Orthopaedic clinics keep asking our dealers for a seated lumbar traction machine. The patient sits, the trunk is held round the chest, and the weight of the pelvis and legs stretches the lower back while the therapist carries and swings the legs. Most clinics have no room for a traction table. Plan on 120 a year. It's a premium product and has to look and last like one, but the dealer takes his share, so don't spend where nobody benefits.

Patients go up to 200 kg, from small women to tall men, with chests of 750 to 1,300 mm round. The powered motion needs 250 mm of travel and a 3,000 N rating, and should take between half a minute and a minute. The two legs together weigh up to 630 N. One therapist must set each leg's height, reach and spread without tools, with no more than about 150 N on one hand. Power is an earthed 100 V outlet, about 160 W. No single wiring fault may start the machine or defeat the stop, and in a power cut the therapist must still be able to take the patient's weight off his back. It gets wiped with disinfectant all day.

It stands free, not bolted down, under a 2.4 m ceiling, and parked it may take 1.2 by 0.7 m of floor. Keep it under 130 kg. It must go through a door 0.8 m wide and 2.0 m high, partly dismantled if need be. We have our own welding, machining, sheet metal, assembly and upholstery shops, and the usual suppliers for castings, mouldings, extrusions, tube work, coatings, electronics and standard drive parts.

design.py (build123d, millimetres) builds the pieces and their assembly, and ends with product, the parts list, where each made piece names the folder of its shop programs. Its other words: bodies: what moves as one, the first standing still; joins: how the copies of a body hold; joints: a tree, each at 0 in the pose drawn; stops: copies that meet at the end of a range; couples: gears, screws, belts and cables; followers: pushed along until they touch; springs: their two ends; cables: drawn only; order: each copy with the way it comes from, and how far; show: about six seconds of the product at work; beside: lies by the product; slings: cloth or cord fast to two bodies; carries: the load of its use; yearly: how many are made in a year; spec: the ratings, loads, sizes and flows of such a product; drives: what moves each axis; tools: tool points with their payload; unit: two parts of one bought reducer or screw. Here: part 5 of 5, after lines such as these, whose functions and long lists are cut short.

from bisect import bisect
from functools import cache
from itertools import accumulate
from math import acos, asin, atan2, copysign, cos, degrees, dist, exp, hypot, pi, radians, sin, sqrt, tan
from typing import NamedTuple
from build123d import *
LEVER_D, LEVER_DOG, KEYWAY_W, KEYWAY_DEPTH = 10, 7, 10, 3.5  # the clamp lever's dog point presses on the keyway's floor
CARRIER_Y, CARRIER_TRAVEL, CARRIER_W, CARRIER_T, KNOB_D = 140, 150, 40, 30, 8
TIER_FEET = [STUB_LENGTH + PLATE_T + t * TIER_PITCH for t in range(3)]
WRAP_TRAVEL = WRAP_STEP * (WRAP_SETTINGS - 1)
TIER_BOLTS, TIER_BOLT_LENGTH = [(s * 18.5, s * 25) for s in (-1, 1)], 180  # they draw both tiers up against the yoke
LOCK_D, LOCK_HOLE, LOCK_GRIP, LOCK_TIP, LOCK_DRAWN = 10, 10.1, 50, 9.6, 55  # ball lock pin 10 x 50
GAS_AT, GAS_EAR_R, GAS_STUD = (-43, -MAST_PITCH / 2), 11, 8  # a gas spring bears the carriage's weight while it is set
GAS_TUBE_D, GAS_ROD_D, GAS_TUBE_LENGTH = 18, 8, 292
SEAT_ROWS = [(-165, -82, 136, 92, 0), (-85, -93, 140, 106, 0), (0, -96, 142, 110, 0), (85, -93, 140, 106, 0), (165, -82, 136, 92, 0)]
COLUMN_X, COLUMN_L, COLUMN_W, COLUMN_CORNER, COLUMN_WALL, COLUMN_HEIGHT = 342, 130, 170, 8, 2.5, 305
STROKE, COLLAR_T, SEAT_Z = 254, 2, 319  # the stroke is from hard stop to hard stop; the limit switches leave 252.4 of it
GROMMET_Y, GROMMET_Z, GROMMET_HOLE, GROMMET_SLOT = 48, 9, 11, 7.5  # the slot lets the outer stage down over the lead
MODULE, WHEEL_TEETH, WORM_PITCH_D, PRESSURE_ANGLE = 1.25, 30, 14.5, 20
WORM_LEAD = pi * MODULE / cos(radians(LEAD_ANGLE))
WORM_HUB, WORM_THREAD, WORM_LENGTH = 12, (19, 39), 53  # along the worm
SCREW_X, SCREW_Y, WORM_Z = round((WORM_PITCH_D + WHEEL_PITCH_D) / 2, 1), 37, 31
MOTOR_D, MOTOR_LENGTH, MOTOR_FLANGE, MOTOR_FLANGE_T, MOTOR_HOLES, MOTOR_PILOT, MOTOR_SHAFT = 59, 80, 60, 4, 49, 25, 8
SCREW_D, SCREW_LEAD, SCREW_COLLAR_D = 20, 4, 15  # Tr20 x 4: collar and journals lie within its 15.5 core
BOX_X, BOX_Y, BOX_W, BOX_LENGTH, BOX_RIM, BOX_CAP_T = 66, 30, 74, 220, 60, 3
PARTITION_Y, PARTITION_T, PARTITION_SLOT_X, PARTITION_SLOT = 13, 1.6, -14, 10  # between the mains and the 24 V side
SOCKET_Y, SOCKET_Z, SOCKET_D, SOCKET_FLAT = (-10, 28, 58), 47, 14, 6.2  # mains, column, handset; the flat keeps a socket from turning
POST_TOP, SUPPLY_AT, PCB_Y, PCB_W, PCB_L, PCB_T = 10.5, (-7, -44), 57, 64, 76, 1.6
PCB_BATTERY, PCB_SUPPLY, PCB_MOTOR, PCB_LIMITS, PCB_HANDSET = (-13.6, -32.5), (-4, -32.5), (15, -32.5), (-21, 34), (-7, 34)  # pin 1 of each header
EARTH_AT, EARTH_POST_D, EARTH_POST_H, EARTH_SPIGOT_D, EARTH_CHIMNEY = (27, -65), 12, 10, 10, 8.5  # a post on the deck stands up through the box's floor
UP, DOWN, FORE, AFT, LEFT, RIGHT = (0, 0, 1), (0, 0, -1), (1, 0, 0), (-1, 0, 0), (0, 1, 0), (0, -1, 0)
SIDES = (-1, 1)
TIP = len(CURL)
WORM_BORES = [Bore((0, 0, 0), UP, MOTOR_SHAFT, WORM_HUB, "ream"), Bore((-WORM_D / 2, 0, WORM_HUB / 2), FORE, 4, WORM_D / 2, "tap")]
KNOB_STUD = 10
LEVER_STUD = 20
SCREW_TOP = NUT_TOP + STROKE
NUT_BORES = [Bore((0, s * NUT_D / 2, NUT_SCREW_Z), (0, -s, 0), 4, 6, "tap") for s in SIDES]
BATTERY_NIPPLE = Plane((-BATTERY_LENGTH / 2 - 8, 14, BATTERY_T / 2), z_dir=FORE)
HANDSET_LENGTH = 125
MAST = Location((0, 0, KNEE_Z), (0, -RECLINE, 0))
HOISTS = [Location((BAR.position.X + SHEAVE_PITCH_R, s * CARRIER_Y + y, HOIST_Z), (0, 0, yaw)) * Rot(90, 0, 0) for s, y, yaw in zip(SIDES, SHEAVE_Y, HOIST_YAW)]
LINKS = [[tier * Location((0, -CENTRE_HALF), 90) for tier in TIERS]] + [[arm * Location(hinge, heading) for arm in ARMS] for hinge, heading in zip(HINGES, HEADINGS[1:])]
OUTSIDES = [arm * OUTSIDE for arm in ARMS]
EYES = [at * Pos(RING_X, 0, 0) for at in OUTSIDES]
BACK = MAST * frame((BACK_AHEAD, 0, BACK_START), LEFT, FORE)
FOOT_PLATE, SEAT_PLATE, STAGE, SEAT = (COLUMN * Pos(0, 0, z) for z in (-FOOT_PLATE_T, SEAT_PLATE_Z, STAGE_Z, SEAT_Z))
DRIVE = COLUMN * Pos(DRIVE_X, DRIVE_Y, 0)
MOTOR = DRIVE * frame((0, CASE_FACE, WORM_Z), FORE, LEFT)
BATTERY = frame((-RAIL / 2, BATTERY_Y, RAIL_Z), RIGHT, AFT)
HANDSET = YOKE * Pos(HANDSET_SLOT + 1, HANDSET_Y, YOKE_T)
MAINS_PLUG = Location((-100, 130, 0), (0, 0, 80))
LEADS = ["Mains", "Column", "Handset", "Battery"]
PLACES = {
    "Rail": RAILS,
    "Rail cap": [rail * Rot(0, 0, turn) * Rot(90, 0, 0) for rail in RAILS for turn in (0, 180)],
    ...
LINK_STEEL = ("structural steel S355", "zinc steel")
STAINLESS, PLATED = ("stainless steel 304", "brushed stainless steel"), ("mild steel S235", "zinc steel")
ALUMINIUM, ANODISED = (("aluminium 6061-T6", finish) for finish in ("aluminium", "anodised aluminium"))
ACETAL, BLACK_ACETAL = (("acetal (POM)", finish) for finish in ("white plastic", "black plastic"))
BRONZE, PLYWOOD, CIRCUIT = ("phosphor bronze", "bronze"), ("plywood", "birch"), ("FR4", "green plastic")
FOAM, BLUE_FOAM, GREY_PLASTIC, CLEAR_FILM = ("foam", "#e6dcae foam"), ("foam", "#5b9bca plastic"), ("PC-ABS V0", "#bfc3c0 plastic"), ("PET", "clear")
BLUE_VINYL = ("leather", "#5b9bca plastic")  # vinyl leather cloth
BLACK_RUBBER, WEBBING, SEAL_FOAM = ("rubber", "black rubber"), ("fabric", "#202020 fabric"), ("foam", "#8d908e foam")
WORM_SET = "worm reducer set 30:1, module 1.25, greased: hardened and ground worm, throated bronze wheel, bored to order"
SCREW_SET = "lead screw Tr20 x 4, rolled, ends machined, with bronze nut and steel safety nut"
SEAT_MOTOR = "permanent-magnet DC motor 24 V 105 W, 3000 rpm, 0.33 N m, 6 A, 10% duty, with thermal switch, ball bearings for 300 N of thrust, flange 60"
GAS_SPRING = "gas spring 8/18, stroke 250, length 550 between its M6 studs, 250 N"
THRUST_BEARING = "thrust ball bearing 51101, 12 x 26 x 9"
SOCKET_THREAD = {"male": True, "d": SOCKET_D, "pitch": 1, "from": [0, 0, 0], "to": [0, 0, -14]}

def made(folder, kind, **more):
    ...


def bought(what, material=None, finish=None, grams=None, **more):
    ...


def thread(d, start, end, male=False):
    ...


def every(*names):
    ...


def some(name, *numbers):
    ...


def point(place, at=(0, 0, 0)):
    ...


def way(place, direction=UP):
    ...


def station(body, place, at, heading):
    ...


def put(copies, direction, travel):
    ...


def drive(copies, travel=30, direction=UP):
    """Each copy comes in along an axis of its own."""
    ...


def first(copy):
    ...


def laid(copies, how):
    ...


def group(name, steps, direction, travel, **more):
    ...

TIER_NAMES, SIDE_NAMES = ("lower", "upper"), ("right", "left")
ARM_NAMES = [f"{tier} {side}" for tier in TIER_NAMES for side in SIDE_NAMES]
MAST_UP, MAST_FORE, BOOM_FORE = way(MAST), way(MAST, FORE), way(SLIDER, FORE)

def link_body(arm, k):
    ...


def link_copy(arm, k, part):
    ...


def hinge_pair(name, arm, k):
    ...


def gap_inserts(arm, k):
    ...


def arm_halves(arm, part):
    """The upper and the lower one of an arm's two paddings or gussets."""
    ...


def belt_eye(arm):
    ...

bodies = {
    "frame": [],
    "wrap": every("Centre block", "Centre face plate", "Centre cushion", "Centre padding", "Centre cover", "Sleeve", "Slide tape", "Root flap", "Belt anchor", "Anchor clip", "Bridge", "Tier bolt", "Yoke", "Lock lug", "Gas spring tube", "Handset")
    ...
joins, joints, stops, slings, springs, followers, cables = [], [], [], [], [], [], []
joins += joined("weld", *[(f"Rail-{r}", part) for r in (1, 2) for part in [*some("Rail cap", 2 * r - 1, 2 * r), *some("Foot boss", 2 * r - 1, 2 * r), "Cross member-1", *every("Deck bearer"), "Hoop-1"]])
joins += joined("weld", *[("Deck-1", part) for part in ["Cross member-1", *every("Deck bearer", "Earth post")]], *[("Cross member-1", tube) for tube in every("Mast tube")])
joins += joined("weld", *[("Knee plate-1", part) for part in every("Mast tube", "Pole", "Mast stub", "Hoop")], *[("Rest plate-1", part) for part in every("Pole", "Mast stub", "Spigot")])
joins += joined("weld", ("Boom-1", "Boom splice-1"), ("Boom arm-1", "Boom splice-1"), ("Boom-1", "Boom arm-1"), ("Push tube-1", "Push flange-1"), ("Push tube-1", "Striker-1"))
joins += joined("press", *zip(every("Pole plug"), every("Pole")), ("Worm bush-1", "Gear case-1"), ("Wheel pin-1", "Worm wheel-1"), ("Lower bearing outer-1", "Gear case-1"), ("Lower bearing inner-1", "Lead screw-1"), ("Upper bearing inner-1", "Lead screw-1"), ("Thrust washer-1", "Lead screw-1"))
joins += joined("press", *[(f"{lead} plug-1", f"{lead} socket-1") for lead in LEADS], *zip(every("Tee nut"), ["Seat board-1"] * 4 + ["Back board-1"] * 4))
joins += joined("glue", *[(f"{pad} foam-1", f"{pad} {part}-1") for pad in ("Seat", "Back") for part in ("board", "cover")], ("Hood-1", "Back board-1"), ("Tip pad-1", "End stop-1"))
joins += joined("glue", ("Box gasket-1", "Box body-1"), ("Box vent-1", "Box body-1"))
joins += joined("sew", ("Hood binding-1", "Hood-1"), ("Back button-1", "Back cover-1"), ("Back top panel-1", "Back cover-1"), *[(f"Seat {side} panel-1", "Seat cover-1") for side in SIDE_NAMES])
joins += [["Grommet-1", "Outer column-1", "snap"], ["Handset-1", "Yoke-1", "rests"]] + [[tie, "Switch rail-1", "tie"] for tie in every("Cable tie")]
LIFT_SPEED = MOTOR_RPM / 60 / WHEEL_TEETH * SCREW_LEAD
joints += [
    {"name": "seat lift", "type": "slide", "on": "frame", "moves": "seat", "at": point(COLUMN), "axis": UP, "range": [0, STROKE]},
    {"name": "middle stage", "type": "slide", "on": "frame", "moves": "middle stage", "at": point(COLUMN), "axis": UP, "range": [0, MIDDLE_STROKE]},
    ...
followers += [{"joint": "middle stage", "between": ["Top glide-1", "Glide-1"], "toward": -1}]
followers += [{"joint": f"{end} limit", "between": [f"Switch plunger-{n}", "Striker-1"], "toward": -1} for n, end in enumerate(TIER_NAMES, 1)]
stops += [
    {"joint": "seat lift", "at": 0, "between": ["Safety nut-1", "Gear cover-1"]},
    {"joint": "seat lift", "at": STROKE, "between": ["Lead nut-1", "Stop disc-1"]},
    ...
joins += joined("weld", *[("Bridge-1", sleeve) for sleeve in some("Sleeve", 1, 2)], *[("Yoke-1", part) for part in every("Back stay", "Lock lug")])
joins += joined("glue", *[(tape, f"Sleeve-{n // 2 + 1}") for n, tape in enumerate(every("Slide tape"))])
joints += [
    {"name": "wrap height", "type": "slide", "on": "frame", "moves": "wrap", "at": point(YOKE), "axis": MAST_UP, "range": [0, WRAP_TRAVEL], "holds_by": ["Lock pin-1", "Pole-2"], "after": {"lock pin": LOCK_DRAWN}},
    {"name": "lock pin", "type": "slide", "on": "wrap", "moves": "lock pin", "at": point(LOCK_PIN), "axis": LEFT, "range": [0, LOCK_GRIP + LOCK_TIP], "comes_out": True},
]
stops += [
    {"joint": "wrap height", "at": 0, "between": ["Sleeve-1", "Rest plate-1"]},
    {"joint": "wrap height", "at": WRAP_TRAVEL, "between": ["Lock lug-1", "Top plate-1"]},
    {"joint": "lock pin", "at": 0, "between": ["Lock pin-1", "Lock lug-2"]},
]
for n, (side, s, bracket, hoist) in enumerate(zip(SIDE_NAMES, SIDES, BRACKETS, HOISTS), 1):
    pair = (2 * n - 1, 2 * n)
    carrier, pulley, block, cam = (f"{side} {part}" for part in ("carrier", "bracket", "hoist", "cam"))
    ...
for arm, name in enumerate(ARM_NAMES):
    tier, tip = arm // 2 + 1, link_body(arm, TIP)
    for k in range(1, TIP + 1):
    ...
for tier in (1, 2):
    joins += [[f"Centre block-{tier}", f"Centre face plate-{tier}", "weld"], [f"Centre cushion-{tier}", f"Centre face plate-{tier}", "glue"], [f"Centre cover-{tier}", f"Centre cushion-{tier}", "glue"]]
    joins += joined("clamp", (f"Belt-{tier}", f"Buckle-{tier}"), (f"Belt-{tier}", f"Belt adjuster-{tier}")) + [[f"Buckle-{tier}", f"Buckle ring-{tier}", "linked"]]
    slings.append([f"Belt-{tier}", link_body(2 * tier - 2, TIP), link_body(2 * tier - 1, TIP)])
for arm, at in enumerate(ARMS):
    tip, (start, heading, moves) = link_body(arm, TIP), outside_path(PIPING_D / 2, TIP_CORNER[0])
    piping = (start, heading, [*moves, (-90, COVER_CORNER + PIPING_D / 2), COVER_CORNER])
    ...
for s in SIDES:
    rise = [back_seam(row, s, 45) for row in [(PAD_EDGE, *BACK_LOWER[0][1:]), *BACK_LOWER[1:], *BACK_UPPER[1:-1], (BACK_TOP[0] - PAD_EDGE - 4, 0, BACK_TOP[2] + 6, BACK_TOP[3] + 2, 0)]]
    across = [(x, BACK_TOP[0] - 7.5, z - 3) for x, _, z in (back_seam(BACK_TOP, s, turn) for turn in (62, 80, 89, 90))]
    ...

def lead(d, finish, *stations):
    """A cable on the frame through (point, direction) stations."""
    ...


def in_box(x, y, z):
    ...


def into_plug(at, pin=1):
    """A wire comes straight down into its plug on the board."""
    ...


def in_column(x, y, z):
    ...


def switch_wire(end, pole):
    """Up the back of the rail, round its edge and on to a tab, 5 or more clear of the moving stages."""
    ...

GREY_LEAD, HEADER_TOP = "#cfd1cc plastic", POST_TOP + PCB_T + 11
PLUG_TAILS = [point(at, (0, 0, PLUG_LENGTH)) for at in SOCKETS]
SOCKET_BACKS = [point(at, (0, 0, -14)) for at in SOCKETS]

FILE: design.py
handset_lead = lead(5, GREY_LEAD, (PLUG_TAILS[2], FORE), ((178, 85, 150), UP), ((85, 15, 235), (-0.5, -0.4, 1)), ((32, -66, 500), (-0.15, -0.25, 1)), ((-2, -90, 610), (-0.4, 0, 1)), ((-70, -70, 685), (-0.4, 0.5, 1)))
# It lies over the rest plate's ear, in front of the gas spring's rod, and hangs on in a bight that pays out as the carriage rises
EAR = MAST * Pos(GAS_AT[0] + GAS_ROD_D / 2 + 3, GAS_AT[1], TIER_FEET[0])
handset_lead["through"] += [station("frame", EAR, (0, 0, 7), LEFT), station("frame", EAR, (0, 24, -14), (0, 0.3, -1))]
handset_lead["through"] += [["wrap", [-90, 35, 565], [-0.6, 1, 0]], ["wrap", [-110, 58, 620], [-0.15, 0, 1]], station("wrap", HANDSET, (-27, 0, -6 - HANDSET_LENGTH), UP)]
cables += [
    lead(7, GREY_LEAD, (PLUG_TAILS[0], FORE), ((205, -55, 85), (0, -1, -0.5)), ((120, -150, 69), AFT), ((5, -120, 85), (-1, 0.5, 0.4)), ((-50, -50, 110), (-0.3, 1, 0)), ((-100, 40, 25), (0, 1, -0.6)), (point(MAINS_PLUG, (-16, 0, 10)), way(MAINS_PLUG, FORE))),
    lead(7, GREY_LEAD, (PLUG_TAILS[1], FORE), ((200, 56, 112), (1, 0, -0.4)), (in_column(-COLUMN_L / 2 - 15, GROMMET_Y, GROMMET_Z), FORE), (in_column(-50, GROMMET_Y, GROMMET_Z), FORE)),
    handset_lead,
    *[lead(2.4, colour, (in_column(-50, GROMMET_Y - 2, GROMMET_Z + d), FORE), (in_column(-42, 30, GROMMET_Z + d), RIGHT), (in_column(-45, -30, 20 + d), RIGHT), (point(DRIVE, (-MOTOR_D / 2, -50 + 4 * d, WORM_Z)), FORE)) for colour, d in (("red plastic", -1.3), ("black plastic", 1.3))],
    *[switch_wire(end, pole) for end in (0, 1) for pole in (0, 1)],
    lead(5, GREY_LEAD, (PLUG_TAILS[3], LEFT), ((25, 215, 100), (-1, 0, -0.4)), ((-38, 185, 62), (-0.2, -1, -0.4)), (point(BATTERY, BATTERY_NIPPLE.origin), RIGHT)),
    # The mains side of the partition
    *[lead(3, colour, (SOCKET_BACKS[0], AFT), (in_box(12 + x, -30, 49 + x), RIGHT), (in_box(SUPPLY_AT[0] + 2 * x, SUPPLY_AT[1] - 45, HEADER_TOP), DOWN)) for colour, x in (("brown plastic", 2), ("blue plastic", -2))],
    lead(2.4, "#7fae2a plastic", (SOCKET_BACKS[0], AFT), (in_box(15, -18, 44), RIGHT), (in_box(EARTH_AT[0], -34, 26), DOWN), (point(PLACES["Earth tag"][0], (17, 0, 2.2)), RIGHT)),
    *[lead(2.4, colour, (in_box(PARTITION_SLOT_X + 2 * d, SUPPLY_AT[1] + 45, HEADER_TOP), UP), (in_box(PARTITION_SLOT_X, PARTITION_Y, BOX_RIM - PARTITION_SLOT + 3 + d), LEFT), *into_plug(PCB_SUPPLY, pin)) for colour, d, pin in (("red plastic", -1.3, 2), ("black plastic", 1.3, 1))],
    # The 24 V side
    *[lead(2.4, colour, (SOCKET_BACKS[1], AFT), *into_plug(PCB_MOTOR, pin)) for colour, pin in (("red plastic", 4), ("black plastic", 1))],
    lead(3, "grey plastic", (SOCKET_BACKS[1], AFT), (in_box(-8, 58, 47), (-0.5, 1, 0)), *into_plug(PCB_LIMITS)),
    lead(4, "grey plastic", (SOCKET_BACKS[2], AFT), (in_box(2, 76, 49), (-0.5, 1, 0)), *into_plug(PCB_HANDSET)),
    *[lead(2.4, colour, (SOCKET_BACKS[3], RIGHT), (in_box(d - 18, 60, 53), RIGHT), *into_plug(PCB_BATTERY, pin)) for colour, d, pin in (("red plastic", -1.3, 3), ("black plastic", 1.3, 1))],
]


def tier_steps(tier):
    pair, down = (2 * tier - 1, 2 * tier), way(MAST, DOWN)
    steps = first(f"Centre block-{tier}") + put([f"Centre face plate-{tier}"], MAST_FORE, 20) + put(some("Sleeve", *pair), way(MAST, AFT), 60)
    steps += put(every("Bridge") * (tier == 1), MAST_UP, 30) + laid(every("Slide tape")[4 * tier - 4 : 4 * tier], "opened")  # each tape is curled up, and opened against the bore
    for arm in (2 * tier - 2, 2 * tier - 1):
        for k in range(1, TIP + 1):
            at, clips = LINKS[k][arm], hinge_pair("Hinge clip", arm, k)[:: 2 * (arm % 2) - 1]
            parts = first(link_copy(arm, k, "block")) + put([link_copy(arm, k, "face plate")], way(at, FORE if k == TIP else RIGHT), 100) + drive([f"Belt staple-{arm + 1}"] * (k == TIP - 1), 20, FORE)
            parts += drive(hinge_pair("Hinge bush", arm, k), 10) + drive(gap_inserts(arm, k), 50, AFT)
            steps += group(link_body(arm, k), parts, way(at, FORE), 50)
            steps += group(f"{ARM_NAMES[arm]} pin {k}", first(link_copy(arm, k, "hinge pin")) + drive(clips[1:], 15, AFT), MAST_UP, 150) + drive(clips[:1], 15, AFT)
        steps += [step for k in range(1, TIP + 1) for step in put([link_copy(arm, k, "cushion")], MAST_UP, 130)]
    steps += put([f"Centre cushion-{tier}"], MAST_UP, 130) + drive(some("Centre padding", *pair), 30, LEFT) + put([f"Centre cover-{tier}"], MAST_FORE, 100) + drive(some("Root flap", *pair), 10, LEFT)
    for arm in (2 * tier - 2, 2 * tier - 1):
        (top, bottom), (top_pad, bottom_pad), out = arm_halves(arm, "gusset"), arm_halves(arm, "padding"), way(OUTSIDES[arm], LEFT)
        steps += put([top_pad], MAST_UP, 80) + put([bottom_pad], down, 80) + put([f"Outer cover-{arm + 1}", f"Inner cover-{arm + 1}", top], MAST_UP, 160) + put([bottom], down, 40)
        steps += put([f"Liner-{arm + 1}"], MAST_UP, 160) + put([f"Patch-{arm + 1}", belt_eye(arm)], out, 20) + laid([f"Wrap strap-{arm + 1}"], "threaded")
        clips = hinge_pair("Anchor clip", arm, 1)[:: 2 * (arm % 2) - 1]
        steps += group(f"{ARM_NAMES[arm]} anchor", first(f"Belt anchor-{arm + 1}") + drive(clips[1:], 15, AFT), MAST_UP, 150) + drive(clips[:1], 15, AFT)
    buckle = {"put": [f"Buckle-{tier}"], "path": [way(EYES[2 * tier - 1], move) for move in ((-9, 0, 0), (0, 20, 0))]}
    return steps + [buckle] + laid([f"Belt-{tier}"], "threaded")


def pad_steps(pad, place, nuts):
    return first(f"{pad} board-1") + drive(some("Tee nut", *nuts), 20) + put([f"{pad} foam-1"], way(place), 60) + put([f"{pad} cover-1"], way(place), 150)


def carrier_steps(n):
    steps = first(f"Pulley bracket-{n}") + put(some("Sheave", 2 * n - 1, 2 * n), DOWN, 60) + drive([f"Bracket pin-{n + 2}", f"Pin screw-{n + 2}"], 45)
    return steps + put([f"Carrier-{n}"], UP, 30) + drive([f"Bracket pin-{n}", f"Pin screw-{n}"], 45)


def hoist_steps(n):
    pair, across = (2 * n - 1, 2 * n), way(HOISTS[n - 1])
    steps = first(f"Block rear-{n}") + put([*some("Block dowel", *pair), f"Lock cam-{n}", f"Cam spring-{n}", f"Sheave-{n + 4}", f"Block front-{n}"], across, 30)
    steps += put(some("Hook", *pair), DOWN, 30) + drive([*some("Block pin", *pair), *some("Pin screw", *(k + 4 for k in pair))])
    steps += [{"put": [hanger], "path": [way(HOISTS[n - 1], move) for move in ((0, 14, 0), (0, 0, 40 * s))]} for hanger, s in zip(some("Hanger", *pair), SIDES)]
    steps += laid([f"Sling-{n}"], "threaded") + put([f"Bolster foam-{n}", f"Bolster cover-{n}"], UP, 60)
    return steps + laid([f"Locked rope-{n}"], "threaded") + drive([f"Rope ball-{n}"], 40)


HOOP_UP = way(PLACES["Hoop"][0], AFT)
frame_steps = first("Cross member-1") + put(["Deck-1"], FORE, 30) + put(["Earth post-1"], UP, 20) + put(every("Deck bearer"), DOWN, 40) + put(["Rail-1"], RIGHT, 40) + put(["Rail-2"], LEFT, 40)
frame_steps += drive(every("Rail cap"), 60, FORE) + put(every("Foot boss"), DOWN, 20) + put(["Mast tube-2", "Mast tube-1", "Mast tube-3", "Knee plate-1"], UP, 30) + put(["Hoop-1"], HOOP_UP, 80)
frame_steps += put(["Mast stub-1"], MAST_UP, 30) + group("rest", first("Rest plate-1") + put(["Spigot-1"], MAST_UP, 20), MAST_UP, 30) + put(every("Pole"), MAST_UP, 180) + put(every("Levelling foot"), DOWN, 35)

spindle_steps = first("Lead screw-1") + put(["Upper bearing inner-1"], DOWN, 60)
spindle_steps[-1]["put"].append("Upper bearing outer-1")
spindle_steps += put(["Worm wheel-1"], DOWN, 50) + put(["Wheel pin-1"], AFT, 30)
spindle_steps += put(["Thrust washer-1"], DOWN, 20)  # the thrust bearing comes apart, so its shaft washer is pressed on alone, up to the wheel's hub
motor_steps = [{"put": ["Motor-1", "Motor shaft-1"]}] + put(["Worm-1"], LEFT, 20) + drive(["Worm set screw-1"], 10)
drive_steps = first("Gear case-1") + [{"put": pair, "from": UP, "travel": 60} for pair in (["Lower bearing outer-1", "Lower bearing inner-1"], every("Thrust race", "Thrust balls"))]
drive_steps += put(["Worm bush-1"], LEFT, 20) + group("spindle", spindle_steps, UP, 60) + put(["Gear cover-1"], UP, 310) + drive(every("Cover screw"))
drive_steps += group("motor", motor_steps, RIGHT, 70, lead=WORM_LEAD, at=point(MOTOR)) + drive(some("Drive screw", 1, 2, 3, 4), 90)
drive_steps += [{"put": ["Lead nut-1", "Safety nut-1"], "from": UP, "travel": 300}] + put(["Stop disc-1", "Stop disc screw-1"], UP, 20)
drive_steps += group("push tube", first("Push tube-1") + put(["Push flange-1"], UP, 10) + put(["Striker-1"], AFT, 20), UP, 300) + drive(every("Nut washer", "Nut screw"), 15)
switch_steps = first("Switch rail-1") + [{"put": [f"Limit switch-{n}", f"Switch plunger-{n}"], "from": FORE, "travel": 20} for n in (1, 2)] + drive(every("Switch screw", "Switch nut")) + laid(every("Cable tie"), "tied")
drive_steps += group("switches", switch_steps, AFT, 30) + drive(some("Drive screw", 5, 6), 15)
stage_steps = first("Inner column-1") + drive(every("Glide"), 10) + group("middle column", first("Middle column-1") + drive(every("Top glide"), 10), UP, 340) + drive(every("Foot glide"), 10)
column_steps = drive_steps + put(["Foot plate-1"], DOWN, 20) + drive(every("Case screw")) + group("stages", stage_steps, UP, 360)
column_steps += put(["Outer column-1"], UP, 360) + put(["Grommet-1"], AFT, 15) + drive(some("Port screw", 1, 2, 3, 4)) + put(["Column collar-1"], UP, 50) + drive(every("Collar screw"))
column_steps += put(["Seat plate-1"], UP, 20) + drive([*some("Port screw", 5, 6, 7, 8), *every("Flange screw")])

box_steps = first("Box body-1") + put(["Power supply-1", "Relay board-1"], UP, 60) + drive(every("Board screw"), 60)
box_steps += drive(["Box vent-1", *(f"{lead} socket-1" for lead in LEADS)], 25) + drive(every("Socket nut"), 15, DOWN)

yoke_steps = first("Yoke-1") + put(every("Lock lug", "Back stay"), MAST_UP, 20) + [{"put": every("Gas spring tube", "Gas spring rod"), "from": way(MAST, DOWN), "travel": 20}]

slider_steps = first("Slider-1") + drive(every("Slider key"), 25, FORE) + drive(every("Key screw")) + put(["Crossbar-1"], RIGHT, 340) + drive(every("Crossbar set screw", "Carrier stop screw"))
slider_steps += [step for n, s in enumerate(SIDES, 1) for step in group(f"{SIDE_NAMES[n - 1]} carrier", carrier_steps(n), (0, s, 0), 190)] + drive(every("Star knob", "Bar disc", "Bar disc screw"))

order = frame_steps + group("column", column_steps, UP, 30) + drive(every("Column washer", "Column bolt"))
order += laid(["Earth post seal-1"], "opened") + group("control box", box_steps, UP, 20) + drive(every("Box screw"), 70) + put(["Earth tag-1", "Earth washer-1", "Earth screw-1"], UP, 70)
order += put(["Box gasket-1", "Box cap-1"], UP, 20) + drive(every("Cap screw", "Battery", "Battery screw")) + drive([f"{lead} plug-1" for lead in LEADS], 20)
order += group("seat", pad_steps("Seat", SEAT, (1, 2, 3, 4)) + put(["Seat right panel-1"], RIGHT, 20) + put(["Seat left panel-1"], LEFT, 20), UP, 50) + drive(every("Seat screw"))
order += [step for tier in (1, 2) for step in group(f"{TIER_NAMES[tier - 1]} tier", tier_steps(tier), MAST_UP, 650)]
order += group("yoke", yoke_steps, MAST_UP, 640) + drive(every("Tier bolt"), 320) + drive(["Lock pin-1"], 70)
order += put(["Top plate-1"], MAST_UP, 40) + put(every("Pole plug"), MAST_UP, 20) + group("boom", first("Boom-1") + drive(["Boom splice-1", "Boom arm-1"], 80), MAST_UP, 640) + drive(every("Boom bolt", "Top plate screw"))
order += group("backrest", pad_steps("Back", BACK, (5, 6, 7, 8)) + put(["Back top panel-1"], MAST_UP, 30) + drive(["Back button-1"], 60), MAST_FORE, 30) + drive(every("Back screw"), 70) + put(["Hood-1", "Hood binding-1"], way(MAST, AFT), 90)
order += group("slider", slider_steps, BOOM_FORE, 70) + put(["End stop-1"], BOOM_FORE, 45) + drive(["End stop screw-1", "Clamp lever-1"]) + put(["Tip pad-1"], BOOM_FORE, 70)
order += [step for n in (1, 2) for step in group(f"{SIDE_NAMES[n - 1]} hoist", hoist_steps(n), FORE, 200)] + put(["Handset-1"], MAST_UP, 20) + put(["Wall plug-1"], UP, 20)


def arms(tier, angle):
    return {f"{tier} {side} hinge 1": angle for side in SIDE_NAMES}


def both(part, value):
    return {f"{side} {part}": value for side in SIDE_NAMES}


product = {
    "name": "Seated lumbar traction chair",
    "yearly": 120,
    "pieces": {
        "Rail": made("rail", STAINLESS),
        "Rail cap": made("rail_cap", STAINLESS),
        "Foot boss": made("foot_boss", STAINLESS),
        "Cross member": made("cross_member", STAINLESS),
        "Deck bearer": made("deck_bearer", STAINLESS),
        "Deck": made("deck", STAINLESS),
        "Earth post": made("earth_post", STAINLESS),
        "Hoop": made("hoop", STAINLESS),
        "Mast tube": made("mast_tube", STAINLESS),
        "Knee plate": made("knee_plate", STAINLESS),
        "Pole": made("pole", STAINLESS),
        "Mast stub": made("mast_stub", STAINLESS),
        "Rest plate": made("rest_plate", STAINLESS),
        "Spigot": made("spigot", STAINLESS),
        "Top plate": made("top_plate", STAINLESS),
        "Boom": made("boom", STAINLESS),
        "Boom splice": made("boom_splice", STAINLESS),
        "Boom arm": made("boom_arm", STAINLESS),
        "End stop": made("end_stop", STAINLESS),
        "Crossbar": made("crossbar", STAINLESS),
        "Bar disc": made("bar_disc", STAINLESS),
        "Bracket pin": made("bracket_pin", STAINLESS),
        "Block pin": made("block_pin", STAINLESS),
        "Lock cam": made("lock_cam", STAINLESS),
        "Hook": made("hook", STAINLESS),
        "Hanger": made("hanger", STAINLESS),
        "Column collar": made("column_collar", STAINLESS),
        "Stop disc": made("stop_disc", STAINLESS),
        "Foot plate": made("foot_plate", STAINLESS),
        "Seat plate": made("seat_plate", STAINLESS),
        "Slider": made("slider", ANODISED),
        "Slider key": made("slider_key", BRONZE),
        "Carrier": made("carrier", ANODISED),
        "Pulley bracket": made("pulley_bracket", ANODISED),
        "Outer column": made("outer_column", ANODISED),
        "Middle column": made("middle_column", ANODISED),
        "Inner column": made("inner_column", ANODISED),
        "Gear case": made("gear_case", ALUMINIUM),
        "Gear cover": made("gear_cover", ALUMINIUM),
        "Block front": made("block_front", BLACK_ACETAL),
        "Block rear": made("block_rear", BLACK_ACETAL),
        "Sheave": made("sheave", ACETAL),
        "Glide": made("glide", ACETAL),
        "Foot glide": made("foot_glide", ACETAL),
        "Top glide": made("top_glide", ACETAL),
        "Cam spring": made("cam_spring", STAINLESS),
        "Belt staple": made("belt_staple", PLATED),
        "Belt anchor": made("belt_anchor", LINK_STEEL),
        "Sleeve": made("sleeve", LINK_STEEL),
        "Centre block": made("centre_block", LINK_STEEL),
        "Centre face plate": made("centre_face_plate", LINK_STEEL),
        "Centre cushion": made("centre_cushion", FOAM),
        "First block": made("first_block", LINK_STEEL),
        "First face plate": made("first_face_plate", LINK_STEEL),
        "First cushion": made("first_cushion", FOAM),
        "First hinge pin": made("first_hinge_pin", STAINLESS),
        "Second block": made("second_block", LINK_STEEL),
        "Second face plate": made("second_face_plate", LINK_STEEL),
        "Second cushion": made("second_cushion", FOAM),
        "Second hinge pin": made("second_hinge_pin", STAINLESS),
        "Third block": made("third_block", LINK_STEEL),
        "Third face plate": made("third_face_plate", LINK_STEEL),
        "Third cushion": made("third_cushion", FOAM),
        "Third hinge pin": made("third_hinge_pin", STAINLESS),
        "Fourth block": made("fourth_block", LINK_STEEL),
        "Fourth face plate": made("fourth_face_plate", LINK_STEEL),
        "Fourth cushion": made("fourth_cushion", FOAM),
        "Fourth hinge pin": made("fourth_hinge_pin", STAINLESS),
        "Tip block": made("tip_block", LINK_STEEL),
        "Tip face plate": made("tip_face_plate", LINK_STEEL),
        "Tip cushion": made("tip_cushion", FOAM),
        "Tip hinge pin": made("tip_hinge_pin", STAINLESS),
        "Gap insert": made("gap_insert", FOAM),
        "Root insert": made("root_insert", FOAM),
        "Centre padding": made("centre_padding", FOAM),
        "Left padding": made("left_padding", FOAM),
        "Right padding": made("right_padding", FOAM),
        "Back foam": made("back_foam", FOAM),
        "Seat foam": made("seat_foam", FOAM),
        "Bolster foam": made("bolster_foam", FOAM),
        "Tip pad": made("tip_pad", BLUE_FOAM),
        "Centre cover": made("centre_cover", BLUE_VINYL),
        "Root flap": made("root_flap", BLUE_VINYL),
        "Outer cover": made("outer_cover", BLUE_VINYL),
        "Inner cover": made("inner_cover", BLUE_VINYL),
        "Left gusset": made("left_gusset", BLUE_VINYL),
        "Right gusset": made("right_gusset", BLUE_VINYL),
        "Patch": made("patch", BLUE_VINYL),
        "Back cover": made("back_cover", BLUE_VINYL),
        "Seat cover": made("seat_cover", BLUE_VINYL),
        "Seat left panel": made("seat_left_panel", BLUE_VINYL),
        "Seat right panel": made("seat_right_panel", BLUE_VINYL),
        "Bolster cover": made("bolster_cover", BLUE_VINYL),
        "Sling": made("sling", BLUE_VINYL),
        "Hood binding": made("hood_binding", BLUE_VINYL),
        "Liner": made("liner", BLACK_RUBBER),
        "Wrap strap": made("wrap_strap", WEBBING),
        "Belt": made("belt", WEBBING),
        "Hood": made("hood", CLEAR_FILM, flexible=True),
        "Back board": made("back_board", PLYWOOD),
        "Seat board": made("seat_board", PLYWOOD),
        "Push tube": made("push_tube", PLATED),
        "Push flange": made("push_flange", PLATED),
        "Striker": made("striker", PLATED),
        "Switch rail": made("switch_rail", PLATED),
        "Box body": made("box_body", GREY_PLASTIC),
        "Box cap": made("box_cap", GREY_PLASTIC),
        "Box gasket": made("box_gasket", SEAL_FOAM),
        "Relay board": made("relay_board", CIRCUIT),
        "Bridge": made("bridge", LINK_STEEL),
        "Yoke": made("yoke", LINK_STEEL),
        "Back stay": made("back_stay", LINK_STEEL),
        "Lock lug": made("lock_lug", LINK_STEEL),
        "Back top panel": made("back_top_panel", BLUE_VINYL),
        "Tier bolt": bought(f"ISO4762 M8x{TIER_BOLT_LENGTH}", finish="stainless steel"),
        "Top plate screw": bought("ISO4026 M6x8", finish="stainless steel"),
        "Boom bolt": bought("ISO4762 M8x20", finish="stainless steel"),
        "End stop screw": bought("ISO4026 M6x8", finish="stainless steel"),
        "Crossbar set screw": bought("ISO4026 M8x12", finish="stainless steel"),
        "Bar disc screw": bought("ISO7380 M6x12", finish="stainless steel"),
        "Carrier stop screw": bought("ISO4762 M4x8", finish="stainless steel"),
        "Pin screw": bought("ISO7380 M5x8", finish="stainless steel"),
        "Back screw": bought("ISO4762 M6x25", finish="stainless steel"),
        "Seat screw": bought("ISO4762 M6x20", finish="stainless steel"),
        "Column bolt": bought("ISO4762 M8x16", finish="stainless steel"),
        "Collar screw": bought("ISO7380 M6x12", finish="stainless steel"),
        "Port screw": bought("ISO10642 M6x16", finish="stainless steel"),
        "Case screw": bought("ISO10642 M5x16", finish="stainless steel"),
        "Flange screw": bought("ISO10642 M5x12", finish="stainless steel"),
        "Cover screw": bought("ISO4762 M4x16", finish="stainless steel"),
        "Drive screw": bought("ISO4762 M4x10", finish="stainless steel"),
        "Worm set screw": bought("ISO4026 M4x4", finish="stainless steel"),
        "Stop disc screw": bought("ISO10642 M6x16", finish="stainless steel"),
        "Nut screw": bought("ISO7380 M4x8", finish="stainless steel"),
        "Switch screw": bought("ISO4762 M3x20", finish="stainless steel"),
        "Switch nut": bought("ISO10511 M3"),
        "Column washer": bought("ISO7089 M8"),
        "Nut washer": bought("thick washer DIN 7349 4.3 x 12 x 1.6", "stainless steel", "bright steel", 1.25),
        "Key screw": bought("ISO4762 M4x16", finish="stainless steel"),
        "Box screw": bought("ISO4762 M4x10", finish="stainless steel"),
        "Battery screw": bought("ISO4762 M4x10", finish="stainless steel"),
        "Earth screw": bought("ISO4762 M5x10", finish="stainless steel"),
        "Cap screw": bought("TAPPING 2.9x13"),
        "Board screw": bought("TAPPING 2.9x9.5"),
        "Block dowel": bought("ISO2338 5x18"),
        "Wheel pin": bought("ISO2338 4x20"),
        "Hinge clip": bought("DIN6799 6"),
        "Anchor clip": bought("DIN6799 8"),
        "Levelling foot": bought("levelling foot M10 x 25, base 34, 300 kg, rubber sole", "stainless steel", "stainless steel", 55, threads=[thread(10, (0, 0, 0), (0, 0, 25), male=True)]),
        "Pole plug": bought("ribbed end plug for tube 42.4", "TPE", "grey plastic", 6),
        "Slide tape": bought("self-adhesive nylon slide tape 50 x 0.25, cut to length", "PA6", "white plastic", 2),
        "Lock pin": bought("ball lock pin 10 x 50, round handle 22, all stainless, 43 kN double shear", "stainless steel", "stainless steel", 82),
        "Gas spring tube": bought(GAS_SPRING, "mild steel S235", "black paint", 175, threads=[thread(6, (0, 0, 0), (0, 0, GAS_STUD), male=True)]),
        "Gas spring rod": bought(GAS_SPRING, "steel C35", "chrome", 117, threads=[thread(6, (0, 0, 0), (0, 0, -GAS_STUD), male=True)]),
        "Clamp lever": bought("adjustable clamping lever M10 x 20 with dog point, lever 63 mm", "zinc die casting", "black paint", 80, threads=[thread(LEVER_D, (0, 0, 0), (0, 0, 6 - LEVER_STUD), male=True)]),
        "Star knob": bought("star knob 32, M8 x 10 stud with brass tip", "PA6-GF30", "black plastic", 15, threads=[thread(KNOB_D, (0, 0, 0), (0, 0, -KNOB_STUD), male=True)]),
        "Locked rope": bought("braided polyester rope 7 mm, 8 kN", "fabric", "#e4e4e0 fabric", 0.6),
        "Back button": bought("vinyl-covered upholstery button 14", "leather", "#5b9bca plastic", 0.6),
        "Rope ball": bought("rope stopper ball 28 for 7 mm rope", "PA6", "black plastic", 12),
        "Hinge bush": bought("flanged composite bush 8 x 10 x 5.5, flange 15", "steel strip with bronze and PTFE lining", "tin-plated steel", 1.9),
        "Buckle": bought("lift-lever webbing clip (cam buckle) with hook, 38 mm, 5 kN", "stainless steel", "chrome", 75),
        "Buckle ring": bought("welded triangle ring for 38 mm webbing, wire 4, 5 kN", "stainless steel", "chrome", 13),
        "Belt adjuster": bought("sliding-bar webbing clip (length adjuster), 38 mm, 5 kN", "stainless steel", "chrome", 25),
        "Tee nut": bought("tee nut M6 x 12, four prongs, steel", "mild steel", "zinc steel", 4.4, threads=[thread(6, (0, 0, -10.7), (0, 0, 1.3))]),
        "Grommet": bought("strain-relief bushing that grips a 7 mm cord, for an 11 mm hole in a 2.5 mm panel", "PA6", "grey plastic", 1),
        "Cable tie": bought("cable tie 2.5 x 100, nylon, 80 N", "pa66", "white plastic", 0.3, flexible=True),
        "Motor": bought(SEAT_MOTOR, "steel", "black paint", 985),
        "Motor shaft": bought(SEAT_MOTOR, "steel", "bright steel", 16),
        "Worm": bought(WORM_SET, "case-hardened steel 16MnCr5", "ground steel", 55, threads=[thread(4, WORM_BORES[1].at, (-MOTOR_SHAFT / 2, 0, WORM_HUB / 2))]),
        "Worm wheel": bought(WORM_SET, "bronze CuSn12", "bronze", 135),
        "Worm bush": bought("sintered bronze bush 6 x 10 x 10", "sintered bronze", "bronze", 3.5),
        "Lower bearing inner": bought("BEARING 6800"),
        "Lower bearing outer": bought("BEARING 6800"),
        "Upper bearing inner": bought("BEARING 6901"),
        "Upper bearing outer": bought("BEARING 6901"),
        "Thrust race": bought(THRUST_BEARING, "bearing steel 100Cr6", "ground steel", 8.1),
        "Thrust balls": bought(THRUST_BEARING, "bearing steel 100Cr6 balls in a pressed steel cage", "bright steel", 5.5),
        "Thrust washer": bought(THRUST_BEARING, "bearing steel 100Cr6", "ground steel", 8.4),
        "Lead screw": bought(SCREW_SET, "steel C45", "bright steel", 618, threads=[thread(6, (0, 0, SCREW_TOP), (0, 0, SCREW_TOP - 14))]),
        "Lead nut": bought(SCREW_SET, "bronze", "bronze", 100, threads=[thread(4, hole.at, Vector(hole.at) + Vector(hole.along) * 4.2) for hole in NUT_BORES]),

        "Safety nut": bought(SCREW_SET, "steel C45", "bright steel", 21),
        "Limit switch": bought("snap-action microswitch V3, plunger, 10 A 250 V, tabs 4.8, common tab bent along the base", "PBT", "black plastic", 6.1),
        "Switch plunger": bought("snap-action microswitch V3, plunger, 10 A 250 V, tabs 4.8, common tab bent along the base", "PBT", "red plastic", 0.1),
        "Earth washer": bought("serrated lock washer DIN 6798 A 5.3", "stainless steel", "bright steel", 0.25),
        "Earth tag": bought("ring terminal M5, 1.5 mm2", "copper", "tin", 1),
        "Earth post seal": bought("ORING 9x2"),
        "Box vent": bought("self-adhesive membrane vent 19 on a polyester carrier, IP67", "PET", "#d5d8d4 plastic", 0.1),
        "Power supply": bought("medical open-frame power supply 100-240 V to 24 V, 8.4 A, 200 W, both mains poles fused, constant-current limit, thermal cut-out, 2 x 4 inch", "FR4", "#2f6b3a plastic", 190),
        "Battery": bought("NiMH battery pack 19.2 V 2 Ah, 10 A, with thermal fuse, in a sealed case with two lugs and a lead", "ABS", "black plastic", 480),
        "Mains socket": bought("keyed panel socket M14 with sealed flange, IP67, 3-pole 250 V 10 A, key A, live contacts shrouded", "PA6", "#b9bcb8 plastic", 6, threads=[SOCKET_THREAD]),
        "Mains plug": bought("keyed cable plug with moulded strain relief, IP67, 3-pole 250 V 10 A, key A, live contacts shrouded", "PVC", "#c9ccc8 plastic", 12),
        "Column socket": bought("keyed panel socket M14 with sealed flange, IP67, 6-pole 50 V 10 A, key B", "PA6", "#b9bcb8 plastic", 6, threads=[SOCKET_THREAD]),
        "Column plug": bought("keyed cable plug with moulded strain relief, IP67, 6-pole 50 V 10 A, key B", "PVC", "#c9ccc8 plastic", 12),
        "Handset socket": bought("keyed panel socket M14 with sealed flange, IP67, 7-pole 50 V 2 A, key C", "PA6", "#b9bcb8 plastic", 6, threads=[SOCKET_THREAD]),
        "Handset plug": bought("keyed cable plug with moulded strain relief, IP67, 7-pole 50 V 2 A, key C", "PVC", "#c9ccc8 plastic", 12),
        "Battery socket": bought("keyed panel socket M14 with sealed flange, IP67, 2-pole 50 V 10 A, key D", "PA6", "#b9bcb8 plastic", 6, threads=[SOCKET_THREAD]),
        "Battery plug": bought("keyed cable plug with moulded strain relief, IP67, 2-pole 50 V 10 A, key D, contacts shrouded", "PVC", "#c9ccc8 plastic", 12),
        "Socket nut": bought("panel nut M14 x 1", "PA6", "grey plastic", 1, threads=[{"male": False, "d": SOCKET_D, "pitch": 1, "from": [0, 0, 0], "to": [0, 0, 3]}]),
        "Wall plug": bought("NEMA mains plug 5-15P, hospital grade, on 3-core cord, 10 A", "PVC", "#c9ccc8 plastic", 35),
        "Handset": bought("hand control with hook, two-pole latching stop button, two two-pole hold-to-run push buttons, a third key and an LED, 24 V, IPX6", "ABS", "#c9ccc8 plastic", 90),
    },
    "bodies": bodies,
    "joins": joins,
    "joints": joints,
    "stops": stops,
    "couples": [
        {"follows": "spindle", "drive": "seat lift", "ratio": -360 / SCREW_LEAD, "between": ["Lead screw-1", "Lead nut-1"], "unit": True},
        {"follows": "rotor", "drive": "spindle", "ratio": WHEEL_TEETH, "between": ["Worm-1", "Worm wheel-1"]},
    ],
    "followers": followers,
    "slings": slings,
    "springs": springs,
    "cables": cables,
    "drives": [{"joint": "seat lift", "by": ["Motor-1", "Motor shaft-1"], "rated": 3000, "peak": 4000, "speed": round(LIFT_SPEED, 1), "brake": True}],
    "tools": [{"on": "Seat plate-1", "at": point(SEAT, (0, 0, SEAT_ROWS[2][3])), "payload_kg": 200}],
    "order": order,
    "show": [
        {"move": {"lock pin": LOCK_DRAWN, **arms("lower", -16), **arms("upper", -16)}, "seconds": 0.4},
        {"move": {"wrap height": WRAP_TRAVEL, **both("hoist", 250)}, "seconds": 0.8},
        {"move": {"lock pin": 0, "seat lift": STROKE}, "seconds": 1.2},
        {"move": {**arms("lower", 0), **both("carrier", 90)}, "seconds": 0.5},
        {"move": {**arms("upper", 0), "boom slider": -50}, "seconds": 0.5},
        {"move": {"seat lift": 0, **both("hoist", -60)}, "seconds": 1.5},
        {"move": {"right hoist": -200, "left hoist": 80}, "seconds": 0.6},
        {"move": {**both("hoist", 0), **both("carrier", 0), "boom slider": 0}, "seconds": 0.7},
    ],
    "carries": [{"on": ["Seat plate-1"], "newtons": 1960}, {"on": every("Centre face plate", "Second face plate", "Third face plate"), "newtons": 1960}, {"on": every("Hanger"), "newtons": 630}],
    "beside": ["Wall plug-1"],
    "spec": {"size": [None, None, 2130], "grams": 113000, "volts": 100, "watts": 160, "work": [{"drive": "seat lift", "by": "motor", "out": "seat lift", "travel": 250, "newtons": 1960, "rated": 3000}]},
}
